**Background**

Regional plant-protection services treat rice, maize and orchard blocks that are too wet, steep or small for a tractor. They are tendering for a battery-powered crop-spraying quadcopter, flown by a crew of two who move between fields by pickup. Crews already own packs and chargers, and do their own repairs. The contract is for 500 aircraft a year.

**Goals**

- Carry 20 L (20 kg) of spray liquid.
- Spray at least 4 L/min over a swath of 4 m, flying 2 m above the crop.
- On one charge, empty a full tank and fly 3 minutes more.
- Give a peak thrust of at least 1.5 times the full take-off weight.
- Keep its trim as the tank empties: neither the front nor the rear rotors may carry more than 60% of the weight.
- Let the crew swap tank and battery without tools.

**Constraints**

- Battery: the existing 14-cell pack, 51.8 V, 20 Ah, 500 A at most, 100 x 175 x 246 mm, 6.3 kg, with its power socket on top and a latching notch high on one side.
- Mass with battery and dry tank: 30 kg at most, for a two-person lift.
- Packed for the road, propellers included: a floor of 1.2 x 1.2 m and a height of 0.75 m. Packing takes no tools, and nothing may come off.
- Standing on its landing gear, it keeps its spray nozzles at least 100 mm off the ground, and stays upright on a 15 degree side slope with a full tank.
- It works at 0 to 40 °C in its own spray mist, and is hosed down daily. Wetted parts must withstand common crop chemicals.
- A damaged arm must be replaceable in the field with hand tools.
- The maker builds light farm machinery. It has no fibre-laminating shop, and its moulds have no unscrewing cores.

## Design

## What 20 litres asks of four rotors

The mass budget is 24 kg with battery and dry tank, so 44 kg at take-off. Without laminates the frame is aluminium, and I estimate that the pieces will come nearer 27.6 kg. I therefore size hover at 115 N a rotor (4 x 115 / 9.81 = 47 kg) and the structure for a thrust of 220 N, at 4,000 rpm. In flight the rotors go no faster than 3,600 rpm, which gives 220 x 0.9² = 178 N.

Eight 110-015 nozzles give 0.59 L/min each at 3 bar, 4.7 L/min in all. A tank lasts 20 / 4.7 = 4.3 minutes, so the pack must last 7.3.

The load cases that size the structure are:

- Arm fold: 220 N x 0.460 m = 101 N·m (rear arm).
- Blade pivot at 4,000 rpm: a 104 g blade with its centre 181 mm out pulls 0.104 x 0.181 x 419² = 3.3 kN.

## Layout: tank in the middle, arms folding flat

| Choice | Taken | Alternative | Why it loses |
|---|---|---|---|
| Rotor | 880 mm | 700 mm | Ideal hover power goes with 1/diameter: 26% more, about 154 A. 7.3 min would take 18.7 of 20 Ah |
| Tank place | centred between the rotors, battery behind | tank in the battery's place, 209 mm back | Filling the tank moves the balance by about 20/47.6 x 209 = 88 mm and shifts 7% of the weight to the rear pair, against under 2% with the tank in the middle |
| Packing | arms fold level | fixed arms | 1.45 x 1.48 m over the nozzles, without propellers |
| | | arms fold down | The rear arm reaches 530 mm from a hinge that is 472 mm up |

Front arms fold rearward and rear arms forward, through 121°. The front stubs are 227 mm long and the rear ones 98 mm, so the front hinges stand further out. Folded, the front motors lie 374 mm from the centre line and the rear ones 257 mm, side by side.

## A fold that carries 101 N·m and locks by hand

A latch opposite an upright hinge pin has little lever against a vertical load. A threaded sleeve round the whole joint holds alike in every direction. It has a 50 x 4 mm square thread and pulls the arm's collar against the root's face. After about four turns it leaves the thread and slides back, 34 mm in all. An O-ring brakes it on the socket. Disc springs brake a folded arm with about 570 N x 0.15 x (2.6 + 4.8) mm = 0.6 N·m, from friction on both cheeks. At 0.5 g its stator and magnets alone, 0.64 kg at 0.47 m, pull with 1.5 N·m, so the road calls for a strap or catch, which the model lacks.

The arm tube is 40 x 1.5 mm. At the socket's mouth it sees 220 x 0.368 = 81 N·m, or 81,000 / 1,683 = 48 MPa, well inside 6061-T6 (yield 240 MPa, fatigue about 95 MPa).

The weak spot is preload. To keep the faces from tipping apart at 220 N takes at least 101 / 0.0235 = 4.3 kN. A hand torque of 5 N·m gives about 0.6 kN. The joint's edge will open slightly and the sleeve will carry the bending, at about 20 MPa. That is low against the same limits, but the notch at its thread isn't in the sum and is still to be worked out; play and fretting need a test. Since the joint works under load, the sleeve could also unscrew in flight against its O-ring alone. A spring bolt on the stub therefore drops into one of 24 notches in the sleeve's rim; to open the fold, a hand holds it back by its knob for the first turn, and to close it, for the last turn, until the sleeve is tight. Let go sooner, the bolt would stop the sleeve with the joint still loose. The sleeve can still turn back by up to one notch, 4 / 24 = 0.17 mm, which costs the preload but not the hold. That play belongs in the same test. Preload stays an open fault: the lock needs a device that reaches well over 4.3 kN and keeps it, such as a clamping lever, which isn't in the model yet.

## Frame: two rails and four decks

The tank's shoulder rests on two 30 x 40 mm box rails. Decks of 2 mm sheet above and below them grip the stubs. The front arm brings 220 x 0.556 = 122 N·m to its first deck screws. Over the 40 mm between decks that is 3.1 kN, or 0.5 kN on each of six M4 screws. Eight 5 mm spring pins pass the decks' shear into the rails, and crush sleeves let the bolts be tightened through box tube.

The skids are 25 mm tube with a 500 mm track.

## Rotor and pumps: needed against given

| Drive | Needed | Given |
|---|---|---|
| Rotor, hover, 2,900 rpm | 4.4 N·m; about 4.6 at the rear, which carries 52% with a full tank | 5 N·m rated |
| Rotor, peak, 3,600 rpm | 8.6 x 0.9² = 7.0 N·m | 10 N·m up to 3,400 rpm, then about 10 x 3,400/3,600 = 9.4 N·m, as the supply is limited to 81 A. At 4,000 rpm there would be 8.5 N·m for a need of 8.6 |
| Lower 6001 bearing | 280 N: 220 N thrust and 60 N from the preload spring | about 0.6 kN, a quarter of its static rating of 2.3 kN |
| Each pump, 3 bar | 2.4 L/min | 5 L/min and 3.5 bar at most |

The motor turns the propeller directly. At the rear its rated torque is only 0.4 N·m above hover's, on estimates, so its heating at 40 °C must be worked out before release. Each blade swings on a steel bush, so it folds and then pulls straight. An aluminium eyelet moulded into the blade spreads the 3.3 kN.

## Materials and processes at 500 aircraft a year

| Pieces | Material | Process | What it asks of the shape |
|---|---|---|---|
| Rails, beams, arm tubes, crossbars | 6061-T6 | sawn, drilled in jigs | constant section |
| Stubs, pod clamps | 6061-T6 | extruded, sawn, machined | all detail from drilling and milling |
| Decks, brackets, battery bay | 5052-H32 | laser, some folded | 2 mm sheet, 2 mm bends |
| Skids | 6061-T6 | bent soft, then aged | all bends in one plane |
| Hinge root and socket; sleeve | 7075-T6; 6061-T6 | turned, milled, hard anodised | threads run out over chamfers |
| Controller housing | A380 | die-cast, then bored | draft on its walls |
| Motor base and cover | 6061-T6 | turned, milled | both bearing seats in one chucking |
| Blades, booms, leg tees | PA6-GF30 | injection moulded | booms and tees as half shells |
| Canopies | ASA | injection moulded | 1° draft, 2.2 mm wall |
| Tank; its feet | HDPE | rotation moulded; injection moulded | 3 mm wall, generous rounds |
| Caps | PP | injection moulded | threads cut on the lathe, for want of unscrewing cores |
| Boom mounts | EPDM | pressed in a mould | hollow neck that yields when a boom strikes |

## Current, signals and liquid

Loaded hover draws about 123 A, and the speed controllers' limits allow 4 x 81 + 3 = 327 A at most, within the pack's 500 A. Two 16 mm² leads run from the battery's top to a distribution board in a sealed box under the rear canopy. Motor leads run inside stubs, hinges and arm tubes, and the front pair also through the rails. The arm's 15 mm plug passes the 20 mm hinge bore with its bush in place.

Liquid leaves the tank by a self-sealing coupling and passes a flowmeter and a tee to two pumps, one for each side. Each hose crosses its fold in a slack loop.

## Building it and keeping it flying

1. Build the landing gear. Lay the lower decks and rails on it, add beams and stubs, and close the upper decks.
2. Fit the board through its 104 x 136 mm hatch, then pumps and electronics.
3. Build each arm outward from its root, with the motor pod made up aside. The catch goes on its stub once the sleeve is home.
4. Fit canopies, tank, battery and propellers.

The tank lifts out past two spring plungers, and the battery after its latch is drawn; their plugs and coupling come off by hand. An arm's pin and tube are bonded, so a damaged arm comes away with its stub: canopy and lamp off, plugs, hose and (at the front) antenna released, the harness drawn back into the frame, twelve M4 screws out.

## Check against the brief

| Target | Verdict |
|---|---|
| 20 L | Estimated 21 L below the filler's lip; to be tested by filling |
| 4 L/min | Calculated 4.7 L/min at 3 bar; to be tested, as the pumps may not give their full flow at that pressure |
| 4 m swath at 2 m | To be tested |
| Full tank and 3 min | Met on the estimated current: 7.3 min x 123 A = 15 of 20 Ah; to be flown |
| Thrust 1.5 x weight | To be tested, for thrust and blade strength; calculated 4 x 178 / (47.6 x 9.81) = 1.53 at 3,600 rpm |
| Trim, 60% at most | Met on estimate: balance 43 mm back when empty, 0.5 + 43/1,270 = 53% on the rear pair |
| Tank and battery without tools | Met: plungers, latch, plugs and coupling work by hand |
| Existing pack | Met in size: the bay is 102 x 177 mm inside; the latch's height is to be checked on a pack |
| 30 kg ready | Not shown: 27.6 kg on estimate is only 8% under, and over the 24 kg budget; to be added up piece by piece, then weighed |
| Packed 1.2 x 1.2 x 0.75 m | Met: 0.94 x 1.01 x 0.66 m, blades folded along the arms |
| Packing without tools | Met for folding: sleeves, catches and blades move by hand, and nothing comes off; a hold for the road is missing |
| Nozzles 100 mm up | Met: 125 mm |
| 15° side slope | Met: the balance lies below arm height, so at least atan(250/472) = 28° |
| 0 to 40 °C, mist, hosing, chemicals | Sealed plugs, closed board and controller boxes, HDPE tank; to be tested. The EPDM washers swell in oil-based sprays and must become FKM |
| Arm replaced in the field | Met, with its stub |

Other trade-offs remain. Glass-filled nylon blades mould well but are soft: I estimate flutter at 4,400 rpm, which wants a spin test. Aircraft practice asks for some 20% in hand, and 4,000 rpm would leave 10%. The speed controllers therefore stop at 3,600 rpm, which costs thrust: 1.53 times the weight instead of 1.9. Lift also bends their necks on top of the pull. At 3,600 rpm the pull is 2.7 kN, and it straightens an 8 mm neck of 4.9 N·m² stiffness within √(4.9 / 2,700) = 0.043 m. A blade's 89 N of lift then bends the neck with 89 x 0.043 = 3.8 N·m, and the stress is 3,800 / 207 + 2,700 / 205 = 32 MPa, about a third of what moist glass-filled nylon bears. A 6 mm neck would see 39 MPa. Gusts and fatigue aren't in that sum, so the strength is still to be tested. Four rotors leave no spare if one stops, so the flight controller fences the aircraft into a field clear of people, at 10 m above the ground and 7 m/s at most. If a rotor fails, it stops the others within 0.3 s, in which they can add 3 x 178 / 27.6 x 0.3 = 6 m/s. Thrown up at the worst angle, the aircraft comes down within about 13 / 9.81 x √(13² + 2 x 9.81 x 10) + 13 x 0.3 = 29 m. People stay 30 m outside the fence, and twice that downhill; with so little in hand, that distance must be worked out again, with wind, before release. The cut-out is still to be tested. Pulling the battery plug is the only hard isolation, and nobody should reach between turning propellers for it. The handset that comes with the aircraft therefore has a stop button. Its signal goes past the flight program to a separate safety processor in the flight controller, which cuts the speed controllers' orders. The button lies under a guard, since a chance press in flight drops the aircraft.

I won't release the aircraft before its blades have passed the spin and strength tests.

design.py (build123d, millimetres) builds the pieces and their assembly, and ends with product, the parts list, where each made piece names the folder of its shop programs. Its other words: bodies: what moves as one, the first standing still; joins: how the copies of a body hold; joints: a tree, each at 0 in the pose drawn; stops: copies that meet at the end of a range; followers: pushed along until they touch; cables: drawn only; order: each copy with the way it comes from, and how far; show: about six seconds of the product at work; carries: the load of its use; yearly: how many are made in a year; spec: the ratings, loads, sizes and flows of such a product; drives: what moves each axis; tools: tool points with their payload; balances: it walks, flies, swims or balances. Part 1 of 5:

FILE: design.py
import math
from collections import namedtuple
from functools import cache

from build123d import *
from build123d import topo_explore_connected_faces

# Crop-spraying quadcopter, 20 L. The nose points to -x; the filler cap is on the left, -y.

X, Y, Z = Vector(1, 0, 0), Vector(0, 1, 0), Vector(0, 0, 1)
BOTH = (-1, 1)
ON_FLOOR = (Align.CENTER, Align.CENTER, Align.MIN)
PITCH = {2.5: 0.45, 3: 0.5, 4: 0.7, 5: 0.8, 6: 1.0}
CLEAR = {3: 3.4, 4: 4.5, 5: 5.5, 6: 6.6}
PILOT = 2.3  # for 2.9 tapping screws
LEAD_IN = 0.5
SHEET, BEND_R, WINDOW_R, DECK_WINDOW_R = 2, 2, 10, 5
CLINCH_HOLE, STUD_D = 4.2, 4  # for M3 self-clinching nuts and standoffs, and M4 studs

# A drilled hole; with tap, its thread's diameter and length, and a pitch if it isn't the coarse one.
Drilled = namedtuple("Drilled", "at along d depth tap thread pitch reamed", defaults=(0, 0, 0, False))


def tapped(at, along, size, thread, through=False, pitch=0):
    step = pitch or PITCH[size]
    return Drilled(Vector(at), Vector(along), round(size - step, 2), thread + (2 if through else 3 * step), size, thread, pitch)


def dowelled(at, along, depth):
    return Drilled(Vector(at), Vector(along), CLOCK_D + PIN_BOND, depth, reamed=True)


def polar(r, degrees):
    return r * math.cos(math.radians(degrees)), r * math.sin(math.radians(degrees))


# ---- Arms: front left, front right, rear left, rear right
MOTOR_X, MOTOR_Y, ARM_Z = 635, 620, 472
ARMS = [(-1, -1), (-1, 1), (1, -1), (1, 1)]
FRONT, REAR = -1, 1
ARM_ANGLE = {FRONT: 52, REAR: 58}  # off the long axis
REACH = {FRONT: 402, REAR: 460}  # from the fold's split to the rotor's axis
ROTOR_ANGLES = [67, -25, 89, 78]
BLADE_SWINGS = [(1, -2), (2, -2), (7, -7), (0, -1)]

# ---- Centre frame
FRAME_H, BOX_WALL = 40, 1.5
FRAME_LOW, FRAME_TOP = ARM_Z - FRAME_H / 2, ARM_Z + FRAME_H / 2
UNDER_DECK, ON_DECK = FRAME_LOW - SHEET, FRAME_TOP + SHEET
RAIL_W, RAIL_Y, RAIL_FROM, RAIL_TO = 30, 148, -212, 282
RAIL_IN, RAIL_OUT = RAIL_Y - RAIL_W / 2, RAIL_Y + RAIL_W / 2
RAIL_BOLT_X, RAIL_BOLT_OUT = {FRONT: (-203, -172), REAR: (150, 184, 258)}, 8
FEED_X, FEED_IN, FEED_D, ACCESS_D = -187, 7, 12, 10  # cable way and driver access
SHEAR_PIN_X, SHEAR_PIN_D, SHEAR_PIN_L = {FRONT: (-187, -156), REAR: (167, 246)}, 5, 45  # spring pins take the arms' moment from the decks into the rails
SHEAR_PIN_OUT = 7  # they stand in the row of the crush sleeves, so that a front arm's plug passes straight along the rail's inner wall
BEAM_W, BEAM_BOLT_Y, NUT_ACCESS_D = 20, 62, 12  # a socket reaches the guides' nuts inside the beam
CRUSH_D, CRUSH_WALL, CRUSH_L = 7, 1, FRAME_H - BOX_WALL  # a sleeve round each bolt through a box tube
BEAM_X = (-146, 146, 272)  # before the tank, between tank and battery, behind the battery
LEAD_D, LEAD_PITCH, LEAD_Y, LEAD_RISE, GROMMET_HOLE = 8, 9, 114, 6, 22  # the battery lead's way through the rear beam
END_BEAM_L, END_BEAM_X = 150, {FRONT: -371.5, REAR: 411.5}
STUB_BORE, STUB_CORNER, STUB_SCREW_Y = 36, 3, 14.5
STUB_L = {FRONT: 227, REAR: 98}
STUB_SCREW_X = {FRONT: (128, 160, 216), REAR: (53, 71, 89)}  # from the outer end
STUB_EXIT_X, STUB_EXIT_D = 186, 18
ANTENNA_X, ANTENNA_Y, ANTENNA_STUD = 96, 14, 7
PLUG_L, PLUG_BORE, PLUG_SCREW_X = 36, 25, (10, 26)
MOUTH_SCREWS = [(-x, y * STUB_SCREW_Y) for x in (5, 25) for y in BOTH]
DECK_GAP, DECK_EDGE_X, DECK_HORN_X, DECK_HORN_Y, DECK_GUSSET = 4.5, 136, -104, 122, 32
DECK_CORNER_R, DECK_TIP_R = 3, 12
BAY_X = (BEAM_X[1] + BEAM_W / 2, BEAM_X[2] - BEAM_W / 2)
BAY_MID, BAY_HALF, BAY_FLOOR, BAY_PAD_T = sum(BAY_X) / 2, 88.5, 302, 3
TRAY_TOP = BAY_FLOOR - BAY_PAD_T
GUIDE_FLANGE, GUIDE_BOLT_Y, GUIDE_LOW, TRAY_BOLT_IN, TRAY_BOLT_Z = 18, 40, 279, 11, 286
GUIDE_WINDOW, TRAY_L, TRAY_WINDOW = (136, 126), 94, (54, 120)
FLARE_ANGLE, FLARE_L, FLARE_OUT, FLARE_Y, FLARE_FROM = 30, 9, 6, (70, 84), 7  # tabs on the guides' webs and flanges lead the battery in
LATCH_X, LATCH_Y, LATCH_CASE, LATCH_FOOT, LATCH_SCREWS = 193, 92, (18, 36, 13), (34, 3), [(x * 13, 18) for x in BOTH]  # on the battery's right
LATCH_BOLT, LATCH_BITE, LATCH_STROKE, LATCH_PLAY, LEDGE_Y, LEDGE_TO = (12, 8), 6, 8, 0.3, 98, 211
KEY_X, KEY_Y = 112, 30

# ---- Fold: x runs outward from the split, +y is the side that the arm folds to
PIN_X, PIN_Y, PIN_D, PIN_L, PIN_PLAY = -8, 17, 5, 26, 0.1
PIN_BOND = 0.03  # pins in the 7075 pieces slide in and are bonded, so that they leave no hoop stress
FOLD_RANGE = 121
LOCK_D, LOCK_PITCH, LOCK_THREAD_L, LOCK_TRAVEL = 50, 4, 17, 34  # a square thread
LOCK_CORE_D, LOCK_NUT_BORE, LOCK_GROOVE_W, LOCK_FLANK_PLAY = 47.6, 48, 2.2, 0.05
LOCK_CHAMFER = 1.3  # both ends of each thread are chamfered to below its root, so that it runs out without a fin
CABLE_BORE, ROOT_L, ROOT_FLANGE_D, ROOT_FLANGE_T, RUNOUT_D = 20, 26, 52, 3, 46
RING_BORE_D, RING_CORD, RING_X, RING_GROOVE_W, RING_SQUEEZE = 45, 2, 27, 2.7, 0.15  # an O-ring in the sleeve brakes it on the socket over all of its travel
DISC, DISCS, DISC_CONE, DISC_SEAT = (10, 5.2, 0.5), 3, 0.25, (10.2, 1.45)  # nested disc springs press the tongue on a cheek, so that a folded arm stays folded
CLOCK_D, CLOCK_L, ROOT_PIN_X, TUBE_PIN_X = 3, 6, 18, 48  # dowels clock root and tube while their glue sets
TONGUE_W, TONGUE_R, TONGUE_PLAY, SLOT_L = 14, 6.5, 0.2, 19
RELIEF_Y, RELIEF_ANGLE, RELIEF_R = 14, 30, 5.2
TUBE_D, TUBE_WALL, TUBE_SEAT_X, TUBE_OVER = 40, 1.5, 24, 48
COLLAR_D, COLLAR_L, SOCKET_D, SOCKET_L, SOCKET_THROAT = 47.6, 21, 45.2, 92, 25
SLEEVE_D, SLEEVE_FROM, SLEEVE_TO = 56, -22.5, 35.5
FLUTES, FLUTE_D, FLUTE_DEPTH, FLUTE_L = 12, 8, 1.4, 31
NOTCHES, NOTCH_W, NOTCH_L = 24, 4.4, 4.5  # in the sleeve's rim, for the catch that keeps it from unscrewing
CATCH_CASE, CATCH_FOOT, CATCH_FRONT = (29, 12, 13), (36, 2), -0.5  # it stands on the stub, whose mouth is at x = 0
CATCH_BOLT_W, CATCH_BOLT_Z, CATCH_TIP, CATCH_TAIL, CATCH_KNOB_X, CATCH_STROKE = 4, (6.2, 11.2), 7.5, -20, -12, 5  # the bolt passes over the root's flange
STOP_SCREW_D, STOP_HEAD_D = 2.5, 4.5  # their tips peg the bonded tube, and their heads stop the sleeve
STOP_SCREW_X = SLEEVE_TO + LOCK_TRAVEL + STOP_HEAD_D / 2
ROOT_OUTSIDE = [(LOCK_D / 2 - 1.5, 0), (LOCK_D / 2, -1.5), (LOCK_D / 2, LOCK_CHAMFER - LOCK_THREAD_L), (RUNOUT_D / 2, LOCK_CHAMFER - LOCK_THREAD_L - (LOCK_D - RUNOUT_D) / 2),
                (RUNOUT_D / 2, ROOT_FLANGE_T - ROOT_L), (ROOT_FLANGE_D / 2, ROOT_FLANGE_T - ROOT_L), (ROOT_FLANGE_D / 2, -ROOT_L), (STUB_BORE / 2 - 0.1, -ROOT_L),
                (STUB_BORE / 2 - 0.1, 1 - ROOT_L - PLUG_L), (STUB_BORE / 2 - 1.1, -ROOT_L - PLUG_L)]
ROOT_INSIDE = [(CABLE_BORE / 2 + 1, 0), (CABLE_BORE / 2, -1), (CABLE_BORE / 2, -SLOT_L - 3), (PLUG_BORE / 2, -SLOT_L - 4.5), (PLUG_BORE / 2, 1 - ROOT_L - PLUG_L),
               (PLUG_BORE / 2 + 1, -ROOT_L - PLUG_L)]
SOCKET_OUTSIDE = [(SOCKET_D / 2 - 1, SOCKET_L), (SOCKET_D / 2, SOCKET_L - 1), (SOCKET_D / 2, COLLAR_L), (COLLAR_D / 2, COLLAR_L), (COLLAR_D / 2, PIN_X - TONGUE_R)]
SOCKET_INSIDE = [(TUBE_D / 2 + 0.6, SOCKET_L), (TUBE_D / 2 + 0.1, SOCKET_L - LEAD_IN), (TUBE_D / 2 + 0.1, TUBE_SEAT_X), (SOCKET_THROAT / 2, TUBE_SEAT_X), (SOCKET_THROAT / 2, 8), (CABLE_BORE / 2, 6.5),
                 (CABLE_BORE / 2, PIN_X - TONGUE_R)]
SLEEVE_OUTSIDE = [(SLEEVE_D / 2 - 1.2, SLEEVE_FROM), (SLEEVE_D / 2, SLEEVE_FROM + 2), (SLEEVE_D / 2, SLEEVE_TO - 4), (SLEEVE_D / 2 - 3, SLEEVE_TO)]
SLEEVE_MOUTH_R, SLEEVE_THREAD, SLEEVE_RUNOUT = 25.1, (-16.5, -2.5), 4
SLEEVE_INSIDE = [(SLEEVE_MOUTH_R + 0.3, SLEEVE_FROM), (SLEEVE_MOUTH_R, SLEEVE_FROM + LEAD_IN), (SLEEVE_MOUTH_R, SLEEVE_THREAD[0] - 1), (LOCK_NUT_BORE / 2, SLEEVE_THREAD[0]), (LOCK_NUT_BORE / 2, SLEEVE_THREAD[1]),
                 (LOCK_NUT_BORE / 2 + LOCK_CHAMFER, SLEEVE_THREAD[1] + LOCK_CHAMFER), (LOCK_NUT_BORE / 2 + LOCK_CHAMFER, SLEEVE_RUNOUT), (LOCK_NUT_BORE / 2, SLEEVE_RUNOUT), (LOCK_NUT_BORE / 2, COLLAR_L),
                 (SOCKET_D / 2 + 0.1, COLLAR_L), (SOCKET_D / 2 + 0.1, SLEEVE_TO)]
RING_GROOVE_R, RING_GROOVE_X = SOCKET_D / 2 + RING_CORD * (1 - RING_SQUEEZE), [RING_X + end * RING_GROOVE_W / 2 for end in BOTH]

# ---- Pod and motor: the origin is where the rotor's axis meets the tube's, x runs outward
CLAMP_FROM, CLAMP_D, CLAMP_TOP, CLAMP_W, CLAMP_FLANGE_T, CLAMP_NECK = -57, 45, 24, 60, 3, 13
EAR_FROM, EAR_TO, EAR_W, EAR_CUT, SLIT, FOOT_W, FOOT_T, CLAMP_LOW = -30, 28, 7, -23, 2, 36, 5, -39
CLAMP_SCREW_X, CLAMP_SCREW_Z, LAMP_SCREW_X, POD_PIN_X = (-16, 14), -28.5, 40, -8
CLAMP_FLATS, CLAMP_FLAT_H = 46.2, 8  # seats for the side screws
RISER_X, RISER_D = 14, 22  # the plugs of the arm's leads rise through it into the controller
POD_PLUGS = {"arm": (RISER_X - 3, 15, 12, 10), "lamp": (RISER_X + 7.5, 5, 6, 6)}  # x, diameter, how far each stands out, and how deep it goes in
FLOOR_T = 1
HOUSING_LOW = CLAMP_TOP + FLOOR_T
HOUSING_SCREWS = [(x, y * 26.2) for x in (-46, 38) for y in BOTH]
HOUSING_FROM, HOUSING_W, HOUSING_WALL, HOUSING_TOP, HOOD_TO, HOOD_TOP = -92, 52, 2.2, 46, -60, 61
HOUSING_ROOF, LUG_D, LUG_H = 3, 7.5, 11
HOUSING_DRAFT, HOOD_SCREW_X, HOOD_SCREW_Z = 1.5, -78, 48  # the screws close the ports through which the housing is leak-tested
MOTOR_SCREWS = [(x * 17, y * 17) for x in BOTH for y in BOTH]
PHASE_X, PHASE_D, PHASE_NOSE_D, PHASE_NOSE_L, PHASE_PLUG_TOP = -36, 16, 14, 10, 50  # the stator's plug fills its hole
MOTOR_D, BASE_T, BASE_SPIGOT_D, TOWER_D, TOWER_TOP = 104, 5, 34, 36, 74
BEARING_BORE, BEARING_D, BEARING_W = 12, 28, 8  # 6001 2RS with C3 clearance
BEARING_Z = (44, TOWER_TOP - BEARING_W)
BEARING_SEAT_D, FLOATING_SEAT_D = BEARING_D - 0.01, BEARING_D + 0.01  # M6 for the lower bearing, which takes the thrust; G6 for the upper one, which slides on its spring
PRELOAD_SPRING, PRELOAD_H = (27.6, 22, 0.3), 1.5  # outside, bore and strip; fitted height
STATOR_D, STATOR_Z, STATOR_H, STATOR_TEETH, MAGNETS = 96, 58, 16, 36, 40
RING_BORE, RING_FROM, RING_TO = 100, 52.5, 80.5
COVER_UNDER, MOTOR_TOP, COVER_SPIGOT_L, COVER_BORE = 82, 88, 3, 95
VENTS, VENT_W, VENT_FROM, VENT_TOP = 12, 14, 38, 85
SHAFT_D, SHAFT_SEAT_D = BEARING_BORE + 0.005, BEARING_BORE + 0.03  # k5 in the bearings, pressed into the cover
SHAFT_HEAD_D, SHAFT_HEAD_H, SHAFT_END = 18, 2.5, BEARING_Z[0] + 0.5
SPACER_D, END_WASHER_T = 15, 2  # a screw in the shaft's end, set with thread locker, clamps cover, inner rings and spacer against its head
BOSS_D, BOSS_NOSE_D, BOSS_NOSE_H = 24, 16.5, 1  # the cover's hub
BASE_TOP_SIDE = [(TOWER_D / 2 - 0.53, TOWER_TOP), (TOWER_D / 2 - 0.03, TOWER_TOP - LEAD_IN), (TOWER_D / 2 - 0.03, STATOR_Z), (TOWER_D / 2 + 2, STATOR_Z), (TOWER_D / 2 + 2, HOUSING_TOP + BASE_T),
                 (MOTOR_D / 2 - 1, HOUSING_TOP + BASE_T), (MOTOR_D / 2, HOUSING_TOP + BASE_T - 1)]
BASE_UNDERSIDE = [(BASE_SPIGOT_D / 2 - 0.55, BEARING_Z[0]), (BASE_SPIGOT_D / 2 - 0.05, BEARING_Z[0] + LEAD_IN), (BASE_SPIGOT_D / 2 - 0.05, HOUSING_TOP), (MOTOR_D / 2 - 12, HOUSING_TOP), (MOTOR_D / 2, HOUSING_TOP + 2.5)]
BASE_INSIDE = [(BEARING_D / 2 + 0.4, TOWER_TOP), (FLOATING_SEAT_D / 2, TOWER_TOP - 0.4), (FLOATING_SEAT_D / 2, BEARING_Z[1] - PRELOAD_H), (12.5, BEARING_Z[1] - PRELOAD_H),
               (12.5, BEARING_Z[0] + BEARING_W), (BEARING_SEAT_D / 2, BEARING_Z[0] + BEARING_W), (BEARING_SEAT_D / 2, BEARING_Z[0] + 0.4), (BEARING_D / 2 + 0.4, BEARING_Z[0])]
COVER_OUTSIDE = [(RING_BORE / 2 - 0.53, RING_TO - COVER_SPIGOT_L), (RING_BORE / 2 - 0.03, RING_TO - COVER_SPIGOT_L + LEAD_IN), (RING_BORE / 2 - 0.03, RING_TO), (MOTOR_D / 2, RING_TO),
                 (MOTOR_D / 2, MOTOR_TOP - 1.8), (MOTOR_D / 2 - 8, MOTOR_TOP)]
COVER_BOSS = [(BOSS_NOSE_D / 2, TOWER_TOP), (BOSS_NOSE_D / 2, TOWER_TOP + BOSS_NOSE_H), (BOSS_D / 2, TOWER_TOP + BOSS_NOSE_H)]
COVER_INSIDE = [(COVER_BORE / 2, RING_TO - COVER_SPIGOT_L), (COVER_BORE / 2, COVER_UNDER), (BOSS_D / 2, COVER_UNDER), *reversed(COVER_BOSS), (BEARING_BORE / 2, TOWER_TOP),
                (BEARING_BORE / 2, MOTOR_TOP - LEAD_IN), (BEARING_BORE / 2 + LEAD_IN, MOTOR_TOP)]
SHAFT_OUTSIDE = [(BEARING_BORE / 2 - LEAD_IN, SHAFT_END), (SHAFT_D / 2, SHAFT_END + LEAD_IN), (SHAFT_D / 2, TOWER_TOP), (SHAFT_SEAT_D / 2, TOWER_TOP + LEAD_IN), (SHAFT_SEAT_D / 2, MOTOR_TOP - 0.4),
                 (SHAFT_SEAT_D / 2 + 0.4, MOTOR_TOP), (SHAFT_HEAD_D / 2 - 0.03, MOTOR_TOP), (SHAFT_HEAD_D / 2 - 0.03, MOTOR_TOP + SHAFT_HEAD_H - LEAD_IN), (SHAFT_HEAD_D / 2 - 0.53, MOTOR_TOP + SHAFT_HEAD_H)]

# ---- Propeller, 880 across with 320 of pitch
PIVOT_R, HUB_W, HUB_T, HUB_FLANGE, HUB_FLANGE_T, HUB_BLOCK, HUB_BLOCK_R, HUB_PLATE_T = 36, 28, 8, (32, 50), 5, 31, 3, 4
HUB_SCREWS = [(x * 9, y * 19) for x in BOTH for y in BOTH]
EYE_D, EYE_T, BUSH_D, WASHER_T, BLADE_RANGE = 40, 9, 10, 1.5, (-111, 111)
EYELET_D, EYELET_FLANGE_D, EYELET_FLANGE_T, EYELET_KEYS, EYELET_KEY_D, EYELET_KEY_R = 15, 33, 2, 6, 5, 12  # moulded into each eye, it takes the blade's pull
WASHER_D, WASHER_BORE, BOW_T, BOW_H, BOW_PRESS = 20, 10.5, 0.4, 1.4, 0.2  # a bowed spring under each blade gives its friction, with the bolt tight on the bush
HUB_GAP = BOW_H + EYE_T + 2 * WASHER_T
BLADE_RISE = BOW_H + WASHER_T + EYE_T / 2
BLADE_Z = MOTOR_TOP + HUB_T + BLADE_RISE
# From the pivot: station, leading edge, trailing edge, thickness, pitch angle, and how much of an aerofoil the section is
BLADE_ROWS = [(10, 15, -15, 8, 0, 0), (20, 15, -15, 8, 0, 0), (30, 15.5, -16.5, 8, 2, 0.2), (52, 20, -26, 7, 13, 0.8), (85, 27, -40, 6, 18, 1), (125, 29, -44, 6, 16, 1), (190, 25, -36, 5.6, 12, 1),
              (260, 20, -27, 4.5, 9.5, 1), (330, 15, -20, 3, 8, 1), (372, 11, -16, 2.4, 7.2, 1), (394, 7, -12, 2, 6.8, 1), (404, 1, -7, 1.6, 6.5, 1)]

# ---- Spray boom, in the pod's frame
BOOM_D, BOOM_WALL, BOOM_BEND, BOOM_TOP, FORK_Z, FORK_D = 20, 2.5, 14, -62, -220, 28
BOOM_ENDS = [(-196, -252), (104, -264)]
NOZZLE_TOP, NOZZLE_STEM_L, NOZZLE_PORT_Z, NOZZLE_BODY_Z, NOZZLE_CAP_Z = -288, 14, -8, -21, -36
MOUNT_D, MOUNT_T, MOUNT_LOW, MOUNT_BOLT_Z, SPLITTER_Z, BOOM_PAD = 28, 5, -96, -82, -150, 10.5
LIMITER_D, LIMITER_L, LIMITER_T = 4.4, MOUNT_T - 0.4, 0.6  # a flanged sleeve round each screw through the rubber
MOUNT_SCREWS = [(x, y * 12.5) for x in (EAR_FROM + 7, EAR_TO - 7) for y in BOTH]
NOZZLE_BOLT_Z, NOZZLE_ELBOW_Y, HOSE_D, HOSE_CLIP_X, HOSE_CLIP_Z = NOZZLE_TOP + 7, 21, 8, -228, -27

# ---- Canopies: half the rim's outline, and roof rows of x, crown, crest (y, z), foot (y, z), height at SHOULDER_Y
CANOPY_RIM, CANOPY_WALL, CANOPY_DRAFT, CANOPY_SIDE, SHOULDER_Y = 444, 2.2, 1, 166.3, 240
CANOPY_PLAN = {FRONT: [(-138, CANOPY_SIDE), (-205, CANOPY_SIDE), (-266, 226), (-368, 146), (-385, 92)],
               REAR: [(247, CANOPY_SIDE), (292, CANOPY_SIDE), (338, 188), (425, 138)]}
CANOPY_CORNER_R, CANOPY_EAVE_R = {FRONT: (10, 20, 10, 10, 10), REAR: (10, 20, 10, 20)}, 6  # each corner of the outline, and the round between roof and skirt
OPEN_END_X, OPEN_END_LEAN = 260, 3  # the rear canopy is cut open toward the battery; its edge leans so that the mould can shut there
CANOPY_ROOF = {FRONT: [(-395, 509, 92, 504, 120, 496, 484), (-330, 551, 108, 539, 138, 519, 492), (-265, 577, 118, 561, 150, 534, 497), (-200, 590, 120, 570, 155, 539, 497), (-120, 594, 118, 572, 155, 539, 497)],
               REAR: [(245, 563, 90, 554, 122, 524, 478), (300, 557, 100, 546, 130, 523, 484), (360, 542, 114, 528, 141, 514, 488), (435, 516, 135, 501, 156, 493, 480)]}
CANOPY_SCREW_Z, SIDE_SCREW_X, END_SCREW_Y = 464, {FRONT: -161, REAR: 274}, {FRONT: (-52, 52), REAR: (0,)}
NOSE_FRAME, NOSE_BAR, NOSE_PROUD, RAIL_NOTCH_X = (156, 58), 7, 1.5, -152

# ---- Tank, parted at TANK_X: half outlines of the lower body, the shoulder and its top
TANK_WALL, TANK_X, TANK_LOW, TANK_BEVEL = 3, 10, 202, (10, 14)
TANK_BODY = [(-130, 66), (-72, 130), (66, 130), (98, 96)]
TANK_SHOULDER, SHOULDER_TOP = [(-136, 136), (-110, 162), (100, 162), (136, 126)], 548
TANK_PLAY, TANK_PLUG_H, TANK_PLUG_R = 1.5, 38, 6  # a plug under the shoulder locates it between rails and beams
TANK_PLUG = [(BEAM_X[0] + BEAM_W / 2 + TANK_PLAY, 104), (-108, RAIL_IN - TANK_PLAY), (100, RAIL_IN - TANK_PLAY), (BEAM_X[1] - BEAM_W / 2 - TANK_PLAY, 96)]
PLUNGER_D, PLUNGER_BALL, PLUNGER_FLANGE, PLUNGER_REACH, PLUNGER_STROKE, DIMPLE_R = 12, 10, 1, 4, 3, 10  # a spring plunger in each beam clicks into a dimple in the plug
TANK_CROWN, TANK_TOP = [(-128, 42), (-100, 70), (58, 70), (86, 42)], 588
HANDLE_D, HANDLE_FOOT_Y, HANDLE_Y, HANDLE_Z, HANDLE_BEND, HANDLE_ROOT_R = 38, 96, 84, 636, 34, 3
FILLER_Y, FILLER_Z, FILLER_TILT, FILLER_D, FILLER_L, FILLER_OPEN = -172, 597, 45, 104, 75, 88
OUTLET_D, OUTLET_OPEN, OUTLET_ROOT_R = 58, 46, 2
CAP_WALL, CAP_H, CAP_RIB, CAP_RIBS, SEAL_T, SEAL_SQUEEZED = 3, 23, 1.5, {FILLER_D: 24, OUTLET_D: 12}, 3, 2
TANK_FEET, TANK_FOOT_D, TANK_FOOT_H = [(x, y * 72) for x in (-70, 36) for y in BOTH], 28, 48  # lifted out, it stands on them with its outlet clear
NECK_PITCH, NECK_TURNS, NECK_RIDGE, NECK_THREAD_Z, NECK_PLAY = 5, 2, 1.6, -16, 0.5
CAP_RIM, CAP_SKIRT, CAP_GROOVE_W = CAP_WALL - CAP_H, 4, 3
OUTLET_Z = TANK_LOW + CAP_RIM + SEAL_SQUEEZED  # the outlet cap stops on the floor, the filler cap on its strainer's flange
STRAINER_Y, FLOAT_Y, WASHER_FREE, WASHER_SQUEEZED = -11, 13, 1.5, 1.2

# ---- Landing gear: each skid is bent in one plane, which leans in toward the rail
SKID_X, FOOT_Y, SKID_D, SKID_WALL, SKID_BEND = 44, 250, 25, 1.5, 50
LEG_TOP_X, LEG_TOP_Y, LEG_CORNER_X, ARCH_FOOT_X, ARCH_TOP_X, ARCH_H = 171, 141, 385, 194, 138, 84
SLEEVE_FOOT_D, SLEEVE_FOOT_BORE, SLEEVE_FOOT_L, SLEEVE_FOOT_X = 36, 24, 86, 264
LEG_SOCKET_D, LEG_SOCKET_HEAD, LEG_SOCKET_L, LEG_BOLT_Z, LEG_SCREW_X = 32, 22, 56, -42, (-11, 2)
BAR_D, BAR_Z, BAR_SHORT = 18, {FRONT: 203, REAR: 322}, 16
TEE_WALL, TEE_L, TEE_REACH, TEE_BOLT, TEE_GAP = 3, 36, 42, 30, 0.3
FITTING_Z, FITTING_T, FITTING_DROP, FITTING_REACH = 394, 15, 12, 24
RADAR_Y, RADAR_BOLT_Y, RADAR_SCREWS = {FRONT: 75, REAR: 0}, 20, [(y * 41, z) for y in BOTH for z in (-14, -56)]
RADAR_W, RADAR_H, RADAR_BRACKET_X, RADAR_BRACKET_BACK, RADAR_BRACKET_LOW = 96, 66, 22, 9, -66

# ---- Pumps, camera, battery and electronics
PUMP_X, PUMP_Y, PUMP_Z, PUMP_FOOT, PUMP_PORT_X = -228, 58, 312, 34, 58
PUMP_SCREWS = [(x * 24, y * 24) for x in BOTH for y in BOTH]
HANGER_L, HANGER_W, HANGER_FLANGE, HANGER_BOLT_Y, HANGER_WINDOW = 100, 196, 20, 45, (70, 72)
CAMERA_X, CAMERA_Z, CAMERA_FOOT_T, CAMERA_SCREWS = -338, 398, 6, [(x * 18, y * 25) for x in BOTH for y in BOTH]
BATTERY_TOP, BATTERY_PLAY, BATTERY_PLUG, BATTERY_PLUG_H, BATTERY_SOCKET = 548, 0.8, (228, 62), 24, (18, 38)
BATTERY_LID, BATTERY_TAPER = 30, (6, 14)
BOARD_X, BOARD_L, BOARD_W, BOARD_T, BOARD_Z = 344, 84, 104, 3, UNDER_DECK + 8
BOARD_HOLES = [(x, side * y) for x, y in ((-21, 24), (35, 28)) for side in BOTH]
POST_X, POWER_X, POWER_Y, SMALL_X, SMALL_Y, FUSE_X, FUSE_PITCH = (-21, 5), (-34, -8), 38, (14, 25, 36), 45, 25, 17  # the posts are minus and plus
# Each part that stands through the cover: its base, its neck and the neck's corner radius, its height over the cover, and its pins and their holes
Upright = namedtuple("Upright", "base neck corner proud pins hole")
UPRIGHTS = {"post": Upright((18, 18), (14, 14), 7, 0.2, [(x * 2.54, y * 2.54) for x in (-2.5, -1.5, -0.5, 0.5, 1.5, 2.5) for y in (-2.5, -1.5, -0.5, 0.5, 1.5, 2.5)], 1.5),
            "motor": Upright((14, 24), (10, 20), 4, 1, [(0, -5.5), (0, 5.5)], 5),
            "aux": Upright((10, 10), (7, 7), 3.5, 1, [(0, -1.8), (0, 1.8)], 1.3),
            "signal": Upright((10, 10), (7, 7), 3.5, 1, [(-1.3, -1.3), (1.3, -1.3), (1.3, 1.3), (-1.3, 1.3)], 0.8),
            "fuse": Upright((16, 16), (13, 13), 6.5, 22, [(x * 3.81, y * 2.54) for x in BOTH for y in BOTH], 1.35)}
BOARD_PARTS = {"post": [(x, 0) for x in POST_X], "motor": [(x, side * POWER_Y) for x in POWER_X for side in BOTH],
               "aux": [(SMALL_X[0], -SMALL_Y), (SMALL_X[0], SMALL_Y), (SMALL_X[1], SMALL_Y)],  # left pump, right pump, power module
               "signal": [(SMALL_X[1], -SMALL_Y), (SMALL_X[2], -SMALL_Y), (SMALL_X[2], SMALL_Y), (POST_X[0], -SMALL_Y)],  # harness, rear motors, terrain radar
               "fuse": [(FUSE_X, y * FUSE_PITCH) for y in (-1, 1, 0)]}
BOARD_PLUGS = {"motor": (12, 26, 12), "aux": (8, 11, 8), "signal": (8, 11, 8)}  # width, length and height of each right-angle plug
BASE_H, NECK_GAP, GASKET_T, GASKET_SQUEEZED, GASKET_HOLE = 6, 0.2, 2, 1.4, 6.4
LID_ROOM, LID_SIZE, LID_WALL, LID_ROOF, LID_R, LID_BOSS_D, LID_FILLET = (BOARD_L + 3, BOARD_W + 3), (100, 132), 2.4, 3, 6, 6, 1.2
LID_LOW, LID_UNDER = FRAME_LOW + GASKET_SQUEEZED, BOARD_Z + BOARD_T + BASE_H + GASKET_SQUEEZED
LID_SCREWS, HATCH = [(x * 30, y * 61) for x in BOTH for y in BOTH], [size + 4 for size in LID_SIZE]  # the cover and the board lift out through the hatch
DECK_WINDOW, DECK_WINDOW_X, RADAR_DROP = (34, 116), -262, (BOARD_X + POST_X[0], -84)
SIDE_WINDOW, SIDE_WINDOW_Y = (36, 28), 82  # they end short of the front stubs' innermost screws
MAT_T, MAT_R, MAT_WIPE, MAT_GRIP, FOAM_PAD = 3, 8, 0.6, 0.3, (40, 64)
PORT_Z, PORT, PORT_DEPTH, PORT_OUT, PAD_T = ON_DECK + 9, (8, 4.5), 5, 6, 3
COAX_PLUG_D = 4.5  # it passes through the antenna's tapped hole
# Centre, size, and each port as the side that it faces and its place along that side
MODULES = {"controller": ((-205, 0, ON_DECK + PAD_T), (46, 72, 19), [(-X, -26), (-X, 0), (-X, 13), (-X, 26), (-Y, 17), (-Y, -9), (Y, 5)]),
           "power": ((-185, 88, ON_DECK), (54, 39, 15), [(-Y, -15), (Y, -2)]),
           "radio": ((-214, -84, ON_DECK), (36, 46, 14), [(Y, 0), (-X, 12), (-X, -8)]),  # the last two are coaxial
           "hub": ((-322, 0, ON_DECK), (40, 64, 15), [(X, -24), (X, -12), (X, 0), (X, 12), (X, 24), (-Y, 0), (Y, 0)])}
GNSS_D, GNSS_H = 50, 13
# How far a lead runs out of its plug before it turns down through the mat, and where the antennas' leads come up
RISERS = {("controller", 0): 15, ("controller", 3): 15, **{("hub", k): 35 for k in (0, 1, 3, 4, 5, 6)}}
COAX_RISERS, RISER_HOLE = [(-268, -46), (-276, -46)], 3


# ---------------------------------------------------------------- features that several pieces share

def revolved(profile, axis=Axis.Z, mode=Mode.ADD):
    """Revolves a closed profile of (radius, place along the axis)."""
    with BuildSketch(Plane.XZ) as sketch:
        Polygon(*(p if axis == Axis.Z else p[::-1] for p in profile), align=None)
    revolve(sketch.sketch, axis, mode=mode)


def rod(at, along, d, length, mode=Mode.ADD):
    with Locations(Plane(Vector(at), z_dir=Vector(along))):
        Cylinder(d / 2, length, align=ON_FLOOR, mode=mode)


def block(xs, ys, zs, mode=Mode.ADD):
    with Locations((min(xs), min(ys), min(zs))):
        Box(*(abs(b - a) for a, b in (xs, ys, zs)), align=Align.MIN, mode=mode)


def drill(holes):
    for hole in holes:
        start = Vector(hole.at) - Vector(hole.along) * 0.001
        rod(start, hole.along, hole.d, hole.depth, Mode.SUBTRACT)
        if hole.tap:
            rod(start, hole.along, hole.tap, hole.thread, Mode.SUBTRACT)


def thread_groove(place, radii, width, pitch, first, turns):
    """Cuts a right-handed square groove about a place's z axis; its middle starts over +x at z = first."""
    for k in range(math.ceil(turns)):
        with BuildPart(mode=Mode.PRIVATE) as turn:
            with BuildLine() as path:
                Helix(pitch, pitch * min(1, turns - k), radii[0])
            sweep(outline([(radii[0], -width / 2), (radii[1], -width / 2), (radii[1], width / 2), (radii[0], width / 2)], 0, Plane.XZ), path.line, is_frenet=True)
        add(turn.part.moved(place * Pos(0, 0, first + k * pitch)), mode=Mode.SUBTRACT)


def whole(half):
    """An outline from its half at +y."""
    return [*half, *((x, -y) for x, y in reversed(half))]


def winding(points):
    """1 if a closed outline runs anticlockwise, -1 if not."""
    return 1 if sum(a[0] * b[1] - a[1] * b[0] for a, b in zip(points, [*points[1:], points[0]])) > 0 else -1


def inset(points, by):
    """A closed outline with every side moved inward."""
    corners, sense = [Vector(*p) for p in points], winding(points)
    moved = []
    for before, here, after in zip(corners[-1:] + corners, corners, corners[1:] + corners[:1]):
        first, second = Z.cross(here - before).normalized() * sense, Z.cross(after - here).normalized() * sense
        point = here + (first + second) * (by / (1 + first.dot(second)))
        moved.append((point.X, point.Y))
    return moved


def outline(points, radius=0, plane=Plane.XY):
    with BuildSketch(plane) as sketch:
        Polygon(*points[::winding(points)], align=None)
        if radius:
            fillet(sketch.vertices(), radius)
    return sketch.sketch


def rounded(size, radius, at=(0, 0), plane=Plane.XY):
    """A rectangle with round corners, or the circle that they make if they meet."""
    with BuildSketch(plane) as sketch:
        with Locations(at):
            if math.isclose(max(size), 2 * radius):
                Circle(radius)
            else:
                RectangleRounded(*size, radius)
    return sketch.sketch


def piped(points, bend, d, bore=0):
    """A rod or tube along straights that are joined by bends."""
    points = [Vector(p) for p in points]
    with BuildPart() as part:
        with BuildLine() as path:
            FilletPolyline(*points, radius=bend)
        with BuildSketch(Plane(points[0], z_dir=points[1] - points[0])):
            Circle(d / 2)
            if bore:
                Circle(bore / 2, mode=Mode.SUBTRACT)
        sweep(path=path.line)
    return part.part


def folded(points, plane, width):
    """Sheet of even thickness whose one face follows the points; the metal lies to their right."""
    line = [Vector(*p) for p in points]
    right = [(b - a).normalized().cross(Z) for a, b in zip(line, line[1:])]
    other = [p + (a + b) * (SHEET / (1 + a.dot(b))) for p, a, b in zip(line, [Vector(), *right], [*right, Vector()])]
    with BuildPart() as part:
        with BuildSketch(plane) as sketch:
            Polygon(*((p.X, p.Y) for p in line + other[::-1]), align=None)
            for k in range(1, len(line) - 1):
                left_turn = (line[k] - line[k - 1]).cross(line[k + 1] - line[k]).Z > 0
                for corner, inner in ((line[k], left_turn), (other[k], not left_turn)):
                    fillet(sketch.vertices().sort_by_distance(corner)[0], BEND_R if inner else BEND_R + SHEET)
        extrude(amount=width / 2, both=True)
    return part.part


def facing(at, way, across=None):
    """A place whose z axis points that way."""
    return Location(Plane(Vector(at), z_dir=Vector(way)) if across is None else Plane(Vector(at), x_dir=Vector(across), z_dir=Vector(way)))


def spot(place, x=0, y=0, z=0):
    return (place * Pos(x, y, z)).position


def way(place, direction):
    return spot(place, *direction) - place.position


# ---------------------------------------------------------------- frames of the limbs

PODS = [Location((end * MOTOR_X, side * MOTOR_Y, ARM_Z), (0, 0, side * (ARM_ANGLE[end] if end == REAR else 180 - ARM_ANGLE[end]))) for end, side in ARMS]
HANDS = [end * side for end, side in ARMS]  # +1: the rotor turns clockwise, and the arm folds to the pod's +y
FOLDS = [pod * Pos(-REACH[end]) * Rot(0 if hand > 0 else 180, 0, 0) for pod, (end, _), hand in zip(PODS, ARMS, HANDS)]
STUBS = [fold * Pos(-ROOT_L) for fold in FOLDS]
UPRIGHT_STUBS = [pod * Pos(-REACH[end] - ROOT_L) for pod, (end, _) in zip(PODS, ARMS)]
HUBS = [Location((end * MOTOR_X, side * MOTOR_Y, ARM_Z), (0, 0, angle)) for (end, side), angle in zip(ARMS, ROTOR_ANGLES)]
FILLER = Location((TANK_X, FILLER_Y, FILLER_Z), (FILLER_TILT, 0, 0))
OUTLET = Location((TANK_X, 0, OUTLET_Z), (180, 0, 0))

SKID_RISE = math.hypot(UNDER_DECK - SLEEVE_FOOT_D / 2, FOOT_Y - LEG_TOP_Y)
LEG_TOPS = [Vector(SKID_X + end * LEG_TOP_X, side * LEG_TOP_Y, UNDER_DECK) for end, side in ARMS]
LEG_UPS = [(top - Vector(SKID_X + end * LEG_CORNER_X, side * FOOT_Y, SLEEVE_FOOT_D / 2)).normalized() for top, (end, side) in zip(LEG_TOPS, ARMS)]
LEG_LEAN = math.degrees(math.acos(LEG_UPS[0].Z))
LEG_INWARD = [Vector(up.X, up.Y).normalized() for up in LEG_UPS]
LEGS = [facing(top, up, inward - up * inward.dot(up)) for top, up, inward in zip(LEG_TOPS, LEG_UPS, LEG_INWARD)]
SKIDS = [facing((SKID_X, side * FOOT_Y, SLEEVE_FOOT_D / 2), (0, side * (UNDER_DECK - SLEEVE_FOOT_D / 2), FOOT_Y - LEG_TOP_Y), X * -side) for side in BOTH]
LEG_SCREWS = [top + inward * x for top, inward in zip(LEG_TOPS, LEG_INWARD) for x in LEG_SCREW_X]


def on_leg(k, z):
    return LEG_TOPS[k] + LEG_UPS[k] * ((z - UNDER_DECK) / LEG_UPS[k].Z)


TEE_ANGLE = math.degrees(math.acos(abs(LEG_UPS[0].Y)))
TEES = [facing(on_leg(k, BAR_Z[end]), LEG_UPS[k].cross(Y * -side), LEG_UPS[k]) for k, (end, side) in enumerate(ARMS)]
BARS = {end: Vector(on_leg(k, BAR_Z[end]).X, 0, BAR_Z[end]) for k, end in ((0, FRONT), (2, REAR))}
RADARS = [Location(BARS[FRONT] + Y * RADAR_Y[FRONT]), Location(BARS[REAR] + Y * RADAR_Y[REAR], (0, -90, 0))]
FITTINGS = [facing(on_leg(k, FITTING_Z), way(SKIDS[side > 0], Z), X * end) * Pos(0, 0, (SKID_D + FITTING_T) / 2) for k, (end, side) in enumerate(ARMS)]
PUMPS = [Location((PUMP_X, side * PUMP_Y, PUMP_Z), (180 * (side > 0), 0, 0)) for side in BOTH]  # the right one is turned over, so that both inlets face the tee
BOARD, LATCH = Pos(BOARD_X, 0, BOARD_Z), Pos(LATCH_X, LATCH_Y, ON_DECK)
PLUNGERS = [facing((x - end * BEAM_W / 2, 0, ARM_Z), X * -end) for end, x in zip(BOTH, BEAM_X)]


# ---------------------------------------------------------------- centre frame

def deck_bolts(end):
    beams = [BEAM_X[0]] if end == FRONT else BEAM_X[1:]
    return [*((x, side * (RAIL_Y + RAIL_BOLT_OUT)) for x in RAIL_BOLT_X[end] for side in BOTH), *((x, side * BEAM_BOLT_Y) for x in (*beams, END_BEAM_X[end]) for side in BOTH)]


def shear_pins(end):
    return [(x, side * (RAIL_Y + SHEAR_PIN_OUT)) for x in SHEAR_PIN_X[end] for side in BOTH]


def stub_screws(end):
    points = [spot(stub, -x, y * STUB_SCREW_Y) for stub, arm in zip(STUBS, ARMS) if arm[0] == end for x in STUB_SCREW_X[end] for y in BOTH]
    return [(p.X, p.Y) for p in points]


HANGER_BOLTS = [(PUMP_X + x * (HANGER_L + HANGER_FLANGE + 2) / 2, y * HANGER_BOLT_Y) for x in BOTH for y in BOTH]


def sleeved_holes(x, y):
    """A crush sleeve drops through the top wall and stands on the bottom one."""
    return [Drilled((x, y, z * FRAME_H / 2), Z * -z, d, BOX_WALL + 1) for z, d in zip(BOTH, (CLEAR[4], CRUSH_D + 0.2))]


def rail_holes(side):
    top, legs = FRAME_H / 2, [p - Y * side * RAIL_Y for p in LEG_SCREWS if p.Y * side > 0]
    return [*(hole for xs in RAIL_BOLT_X.values() for x in xs for hole in sleeved_holes(x, side * RAIL_BOLT_OUT)),
            Drilled((FEED_X, -side * FEED_IN, top), -Z, FEED_D, FRAME_H + 1), *(Drilled((x, side * SHEAR_PIN_OUT, top), -Z, SHEAR_PIN_D, FRAME_H + 1) for xs in SHEAR_PIN_X.values() for x in xs),
            *(Drilled((p.X, p.Y, top), -Z, ACCESS_D, BOX_WALL + 1) for p in legs),
            *(Drilled((p.X, p.Y, -top), Z, CLEAR[5], BOX_WALL + 1) for p in legs),
            *(Drilled((x, side * RAIL_W / 2, CANOPY_SCREW_Z - ARM_Z), Y * -side, PILOT, BOX_WALL + 1) for x in SIDE_SCREW_X.values())]


def box_tube(plane, width, length, holes):
    with BuildPart() as part:
        with BuildSketch(plane):
            Rectangle(width, FRAME_H)
            Rectangle(width - 2 * BOX_WALL, FRAME_H - 2 * BOX_WALL, mode=Mode.SUBTRACT)
        extrude(amount=length)
        drill(holes)
    return part.part


def make_left_rail():
    return box_tube(Plane.YZ.offset(RAIL_FROM), RAIL_W, RAIL_TO - RAIL_FROM, rail_holes(-1))


def make_right_rail():
    return box_tube(Plane.YZ.offset(RAIL_FROM), RAIL_W, RAIL_TO - RAIL_FROM, rail_holes(1))


BEAM_BOLT_HOLES = [hole for side in BOTH for hole in sleeved_holes(0, side * BEAM_BOLT_Y)]
CROSS_BEAM_HOLES = [*BEAM_BOLT_HOLES, Drilled((BEAM_W / 2, LEAD_Y, LEAD_RISE), -X, GROMMET_HOLE, BEAM_W + 1), Drilled((BEAM_W / 2, 0, 0), -X, PLUNGER_D, BEAM_W + 1, reamed=True),
                    *(Drilled((x * BEAM_W / 2, side * GUIDE_BOLT_Y, 0), X * -x, d, BOX_WALL + 1) for x, d in zip(BOTH, (CLEAR[4], NUT_ACCESS_D)) for side in BOTH)]
END_BEAM_HOLES = [*BEAM_BOLT_HOLES, *(Drilled((BEAM_W / 2, y, CANOPY_SCREW_Z - ARM_Z), -X, PILOT, BOX_WALL + 1) for ys in END_SCREW_Y.values() for y in ys)]


def make_cross_beam():
    return box_tube(Plane.XZ.offset(-RAIL_IN), BEAM_W, 2 * RAIL_IN, CROSS_BEAM_HOLES)


def make_end_beam():
    return box_tube(Plane.XZ.offset(-END_BEAM_L / 2), BEAM_W, END_BEAM_L, END_BEAM_HOLES)


def make_crush_sleeve():
    return ring(CRUSH_D, CRUSH_D - 2 * CRUSH_WALL, CRUSH_L)


def stub_holes(end):
    half, wall = FRAME_H / 2, (FRAME_H - STUB_BORE) / 2
    holes = [*(Drilled((-x, y * half, 0), Y * -y, CLEAR[5], wall + 2) for x in PLUG_SCREW_X for y in BOTH), *(dowelled((-ROOT_PIN_X, 0, z * half), Z * -z, wall + 1.5) for z in BOTH),
             *(tapped((-x, y * STUB_SCREW_Y, z * half), Z * -z, 4, 7.5) for x in STUB_SCREW_X[end] for y in BOTH for z in BOTH), *(tapped((x, y, half), -Z, 3, 5) for x, y in MOUTH_SCREWS)]
    if end == FRONT:  # the motor lead's exit and the antenna's thread, 1/4-36, are on both sides, so that one stub serves left and right; the spare thread drains it
        holes += [*(Drilled((-STUB_EXIT_X, y * half, 0), Y * -y, STUB_EXIT_D, wall + 6) for y in BOTH),
                  *(tapped((-ANTENNA_X, y * ANTENNA_Y, -half), Z, 6.35, ANTENNA_STUD + 4, pitch=0.7)._replace(depth=2 * ANTENNA_STUD) for y in BOTH)]
    return holes


def stub_section():
    with BuildSketch() as sketch:
        RectangleRounded(FRAME_H, FRAME_H, STUB_CORNER)
        Circle(STUB_BORE / 2, mode=Mode.SUBTRACT)
    return sketch.sketch


def stub(end):
    with BuildPart() as part:
        with BuildSketch(Plane.YZ):
            add(stub_section())
        extrude(amount=-STUB_L[end])
        drill(stub_holes(end))
    return part.part


def make_front_stub():
    return stub(FRONT)


def make_rear_stub():
    return stub(REAR)


def deck(end, tail, windows, holes):
    """tail: the outline's half toward the tank; windows: sketches; holes: (diameter, centres)."""
    rim = inset(whole(CANOPY_PLAN[end]), DECK_GAP)[:len(CANOPY_PLAN[end])]
    with BuildPart() as part:
        with BuildSketch() as sketch:
            corners = whole([*tail, (rim[1][0], RAIL_OUT - 1), *rim[2:]])
            add(outline(corners))
            for x, y in corners:
                fillet(sketch.vertices().sort_by_distance((x, y, 0))[0], DECK_TIP_R if (x, abs(y)) == rim[-1] else DECK_CORNER_R)
            add(windows, mode=Mode.SUBTRACT)
            for d, centres in [(CLEAR[4], deck_bolts(end) + stub_screws(end)), (SHEAR_PIN_D, shear_pins(end)), *holes]:
                with Locations(*centres):
                    Circle(d / 2, mode=Mode.SUBTRACT)
        extrude(amount=SHEET)
    return part.part


def window(size, x, y=0):
    return rounded(size, DECK_WINDOW_R, (x, y))


def lightening():
    return [window((52, 62), -325, side * 88) for side in BOTH]


def bay_window():
    """The flared tabs of the guides pass through its notches; the latch stands on the ledge at its right."""
    (front, rear), side = (BAY_X[0] - 1, BAY_X[1] + 1), RAIL_IN - 2

    def end_edge(x, out):
        half = [(x, FLARE_Y[0] - 4), (x + out * FLARE_OUT, FLARE_Y[0] - 4), (x + out * FLARE_OUT, FLARE_Y[1] + 4), (x, FLARE_Y[1] + 4)]
        return [*((x, -y) for x, y in reversed(half)), *half]

    return outline([(front, -side), *end_edge(front, -1), (front, LEDGE_Y), (LEDGE_TO, LEDGE_Y), (LEDGE_TO, side), (rear, side), *end_edge(rear, 1)[::-1], (rear, -side)], 2)


def leg_screws(end):
    return [(p.X, p.Y) for p in LEG_SCREWS if (p.X - SKID_X) * end > 0]


FEED_HOLES = (FEED_D, [(FEED_X, side * (RAIL_Y - FEED_IN)) for side in BOTH])
CAMERA_AT, LID_AT = [(CAMERA_X + x, y) for x, y in CAMERA_SCREWS], [(BOARD_X + x, y) for x, y in LID_SCREWS]
LATCH_AT = [(LATCH_X + x, LATCH_Y + y) for x, y in LATCH_SCREWS]


def make_front_lower_deck():
    return deck(FRONT, [(-DECK_EDGE_X, DECK_HORN_Y - DECK_GUSSET), (DECK_HORN_X, DECK_HORN_Y), (DECK_HORN_X, RAIL_OUT - 1)], [window((76, 150), PUMP_X), *lightening()],
                [FEED_HOLES, (CLEAR[5], leg_screws(FRONT)), (STUD_D, HANGER_BOLTS), (CLINCH_HOLE, CAMERA_AT)])

def make_front_upper_deck():
    """Its edge is notched for the key of the leg screws."""
    notch = max(leg_screws(FRONT), key=lambda at: at[1])
    tail = [(-DECK_EDGE_X, notch[1] - 2 * ACCESS_D), (notch[0] - ACCESS_D / 2, notch[1] - ACCESS_D), (notch[0] - ACCESS_D / 2, RAIL_OUT - 1)]
    return deck(FRONT, tail, [window(DECK_WINDOW, DECK_WINDOW_X), *lightening(), *(window(SIDE_WINDOW, DECK_WINDOW_X, side * SIDE_WINDOW_Y) for side in BOTH)], [FEED_HOLES])


def make_rear_lower_deck():
    """Its tongue stands in the way of a tank that is turned the wrong way round."""
    return deck(REAR, [(KEY_X, KEY_Y), (DECK_EDGE_X, KEY_Y + DECK_EDGE_X - KEY_X), (DECK_EDGE_X, RAIL_OUT - 1)], [window((BAY_X[1] - BAY_X[0] + 2, 2 * DECK_HORN_Y), BAY_MID)],
                [(CLEAR[5], leg_screws(REAR)), (CLINCH_HOLE, [*((BOARD_X + x, y) for x, y in BOARD_HOLES), *LID_AT]), (STUB_EXIT_D, [RADAR_DROP])])


def make_rear_upper_deck():
    return deck(REAR, [(DECK_EDGE_X, RAIL_OUT - 1)], [bay_window(), window(HATCH, BOARD_X)], [(ACCESS_D, leg_screws(REAR)), (CLINCH_HOLE, LATCH_AT)])


GUIDE_TOP, FLARE_Z = FRAME_TOP - 2, ON_DECK + 1
GUIDE_WINDOW_Z = (BAY_FLOOR + FRAME_LOW) / 2


def make_battery_guide():
    """The back of its web lies at x = 0."""
    with BuildPart() as part:
        add(folded([(GUIDE_FLANGE, BAY_HALF), (SHEET, BAY_HALF), (SHEET, -BAY_HALF), (GUIDE_FLANGE, -BAY_HALF)], Plane.XY.offset((GUIDE_LOW + GUIDE_TOP) / 2), GUIDE_TOP - GUIDE_LOW))
        out, up = polar(FLARE_L, 90 - FLARE_ANGLE)
        for side in BOTH:
            for at, outward, width in (((SHEET, side * sum(FLARE_Y) / 2), -X, FLARE_Y[1] - FLARE_Y[0]), (((FLARE_FROM + GUIDE_FLANGE) / 2, side * BAY_HALF), Y * side, GUIDE_FLANGE - FLARE_FROM)):
                add(folded([(0, GUIDE_TOP), (0, FLARE_Z), (out, FLARE_Z + up)], Plane(at, x_dir=outward, z_dir=outward.cross(Z)), width))
        extrude(rounded(GUIDE_WINDOW, WINDOW_R, (0, GUIDE_WINDOW_Z), Plane.YZ), SHEET, mode=Mode.SUBTRACT)
        drill([Drilled((0, side * GUIDE_BOLT_Y, ARM_Z), X, CLEAR[4], SHEET + 1) for side in BOTH])
        drill([Drilled((TRAY_BOLT_IN, side * BAY_HALF, TRAY_BOLT_Z), Y * side, CLEAR[4], SHEET + 1) for side in BOTH])
    return part.part


TRAY_BOLTS = [(x * (BAY_MID - BAY_X[0] - TRAY_BOLT_IN), y) for x in BOTH for y in BOTH]


def make_battery_tray():
    """The battery's pad lies on z = 0."""
    drop = GUIDE_LOW - TRAY_TOP
    with BuildPart() as part:
        add(folded([(-BAY_HALF, drop), (-BAY_HALF, 0), (BAY_HALF, 0), (BAY_HALF, drop)], Plane.YZ, TRAY_L))
        extrude(rounded(TRAY_WINDOW, WINDOW_R), -SHEET, mode=Mode.SUBTRACT)
        drill([Drilled((x, side * BAY_HALF, TRAY_BOLT_Z - TRAY_TOP), Y * -side, CLEAR[4], SHEET + 1) for x, side in TRAY_BOLTS])
    return part.part


BAY_PAD = (TRAY_L - 4, 2 * BAY_HALF - 10)


def make_battery_pad():
    with BuildPart() as part:
        extrude(rounded(BAY_PAD, 5) - rounded(TRAY_WINDOW, WINDOW_R), BAY_PAD_T)
    return part.part


HANGER_DROP = UNDER_DECK - PUMP_Z - PUMP_FOOT


def make_pump_hanger():
    """Its flanges bear on z = 0."""
    half, floor = HANGER_L / 2 - SHEET, SHEET - HANGER_DROP
    wide = HANGER_L / 2 + HANGER_FLANGE
    with BuildPart() as part:
        add(folded([(-wide, 0), (-half, 0), (-half, floor), (half, floor), (half, 0), (wide, 0)], Plane.XZ, HANGER_W))
        for side in BOTH:
            extrude(rounded(HANGER_WINDOW, WINDOW_R, (side * HANGER_BOLT_Y, -HANGER_DROP / 2), Plane.YZ), wide, both=True, mode=Mode.SUBTRACT)
        drill([Drilled((x - PUMP_X, y, 0), -Z, CLEAR[4], SHEET + 1) for x, y in HANGER_BOLTS])
        drill([Drilled((x, y + side * PUMP_Y, floor), -Z, CLEAR[4], SHEET + 1) for x, y in PUMP_SCREWS for side in BOTH])
    return part.part


def make_radar_bracket():
    """It lies on a crossbar along y; the radar faces -x."""
    with BuildPart() as part:
        add(folded([(RADAR_BRACKET_BACK, BAR_D / 2), (SHEET - RADAR_BRACKET_X, BAR_D / 2), (SHEET - RADAR_BRACKET_X, RADAR_BRACKET_LOW)], Plane.XZ, RADAR_W))
        drill([Drilled((0, side * RADAR_BOLT_Y, BAR_D / 2), Z, CLEAR[4], SHEET + 1) for side in BOTH])
        drill([Drilled((-RADAR_BRACKET_X, y, z), X, CLEAR[4], SHEET + 1) for y, z in RADAR_SCREWS])
    return part.part


def make_distribution_board():
    with BuildPart() as part:
        with BuildSketch():
            Rectangle(BOARD_L, BOARD_W)
            with Locations(*BOARD_HOLES):
                Circle(1.6, mode=Mode.SUBTRACT)
            for kind, places in BOARD_PARTS.items():
                with Locations(*places), Locations(*UPRIGHTS[kind].pins):
                    Circle(UPRIGHTS[kind].hole / 2, mode=Mode.SUBTRACT)
        extrude(amount=BOARD_T)
    return part.part


def neck_holes():
    """Size, corner radius and place of each opening in the cover's roof and its gasket."""
    return [([size + 2 * NECK_GAP for size in UPRIGHTS[kind].neck], UPRIGHTS[kind].corner + NECK_GAP, at) for kind, places in BOARD_PARTS.items() for at in places]


LID_H = LID_UNDER + LID_ROOF - LID_LOW


def lid_body():
    with BuildPart() as part:
        extrude(rounded(LID_SIZE, LID_R), LID_WALL, taper=2)
        extrude(rounded([size + 2 * LID_WALL for size in LID_ROOM], 2 + LID_WALL), LID_H, taper=1.5)
        fillet(part.edges().group_by(Axis.Z)[-1], LID_WALL + LID_FILLET)
        fillet(part.faces().filter_by_position(Axis.Z, LID_WALL - 0.1, LID_WALL + 0.1)[0].inner_wires()[0].edges(), LID_FILLET)
    return part.part


def make_board_cover():
    """With the lower deck it makes a closed box round the board; sockets, posts and fuse holders stand through its roof."""
    with BuildPart() as part:
        add(lid_body())
        extrude(rounded(LID_ROOM, 2), LID_H - LID_ROOF, taper=1.5, mode=Mode.SUBTRACT)
        fillet(part.edges().filter_by_position(Axis.Z, LID_H - LID_ROOF - 0.1, LID_H - LID_ROOF + 0.1), LID_FILLET)
        for hole in neck_holes():
            extrude(rounded(*hole, Plane.XY.offset(LID_H - LID_ROOF)), LID_ROOF, taper=1, mode=Mode.SUBTRACT)
        with Locations(*((x, y, -GASKET_SQUEEZED) for x, y in LID_SCREWS)):  # the screws tighten on these, whatever the gasket does
            Cone(LID_BOSS_D / 2 - 0.05, LID_BOSS_D / 2, GASKET_SQUEEZED, align=ON_FLOOR)
        drill([Drilled((x, y, -GASKET_SQUEEZED), Z, CLEAR[3], GASKET_SQUEEZED + LID_WALL + 1) for x, y in LID_SCREWS])
    return part.part
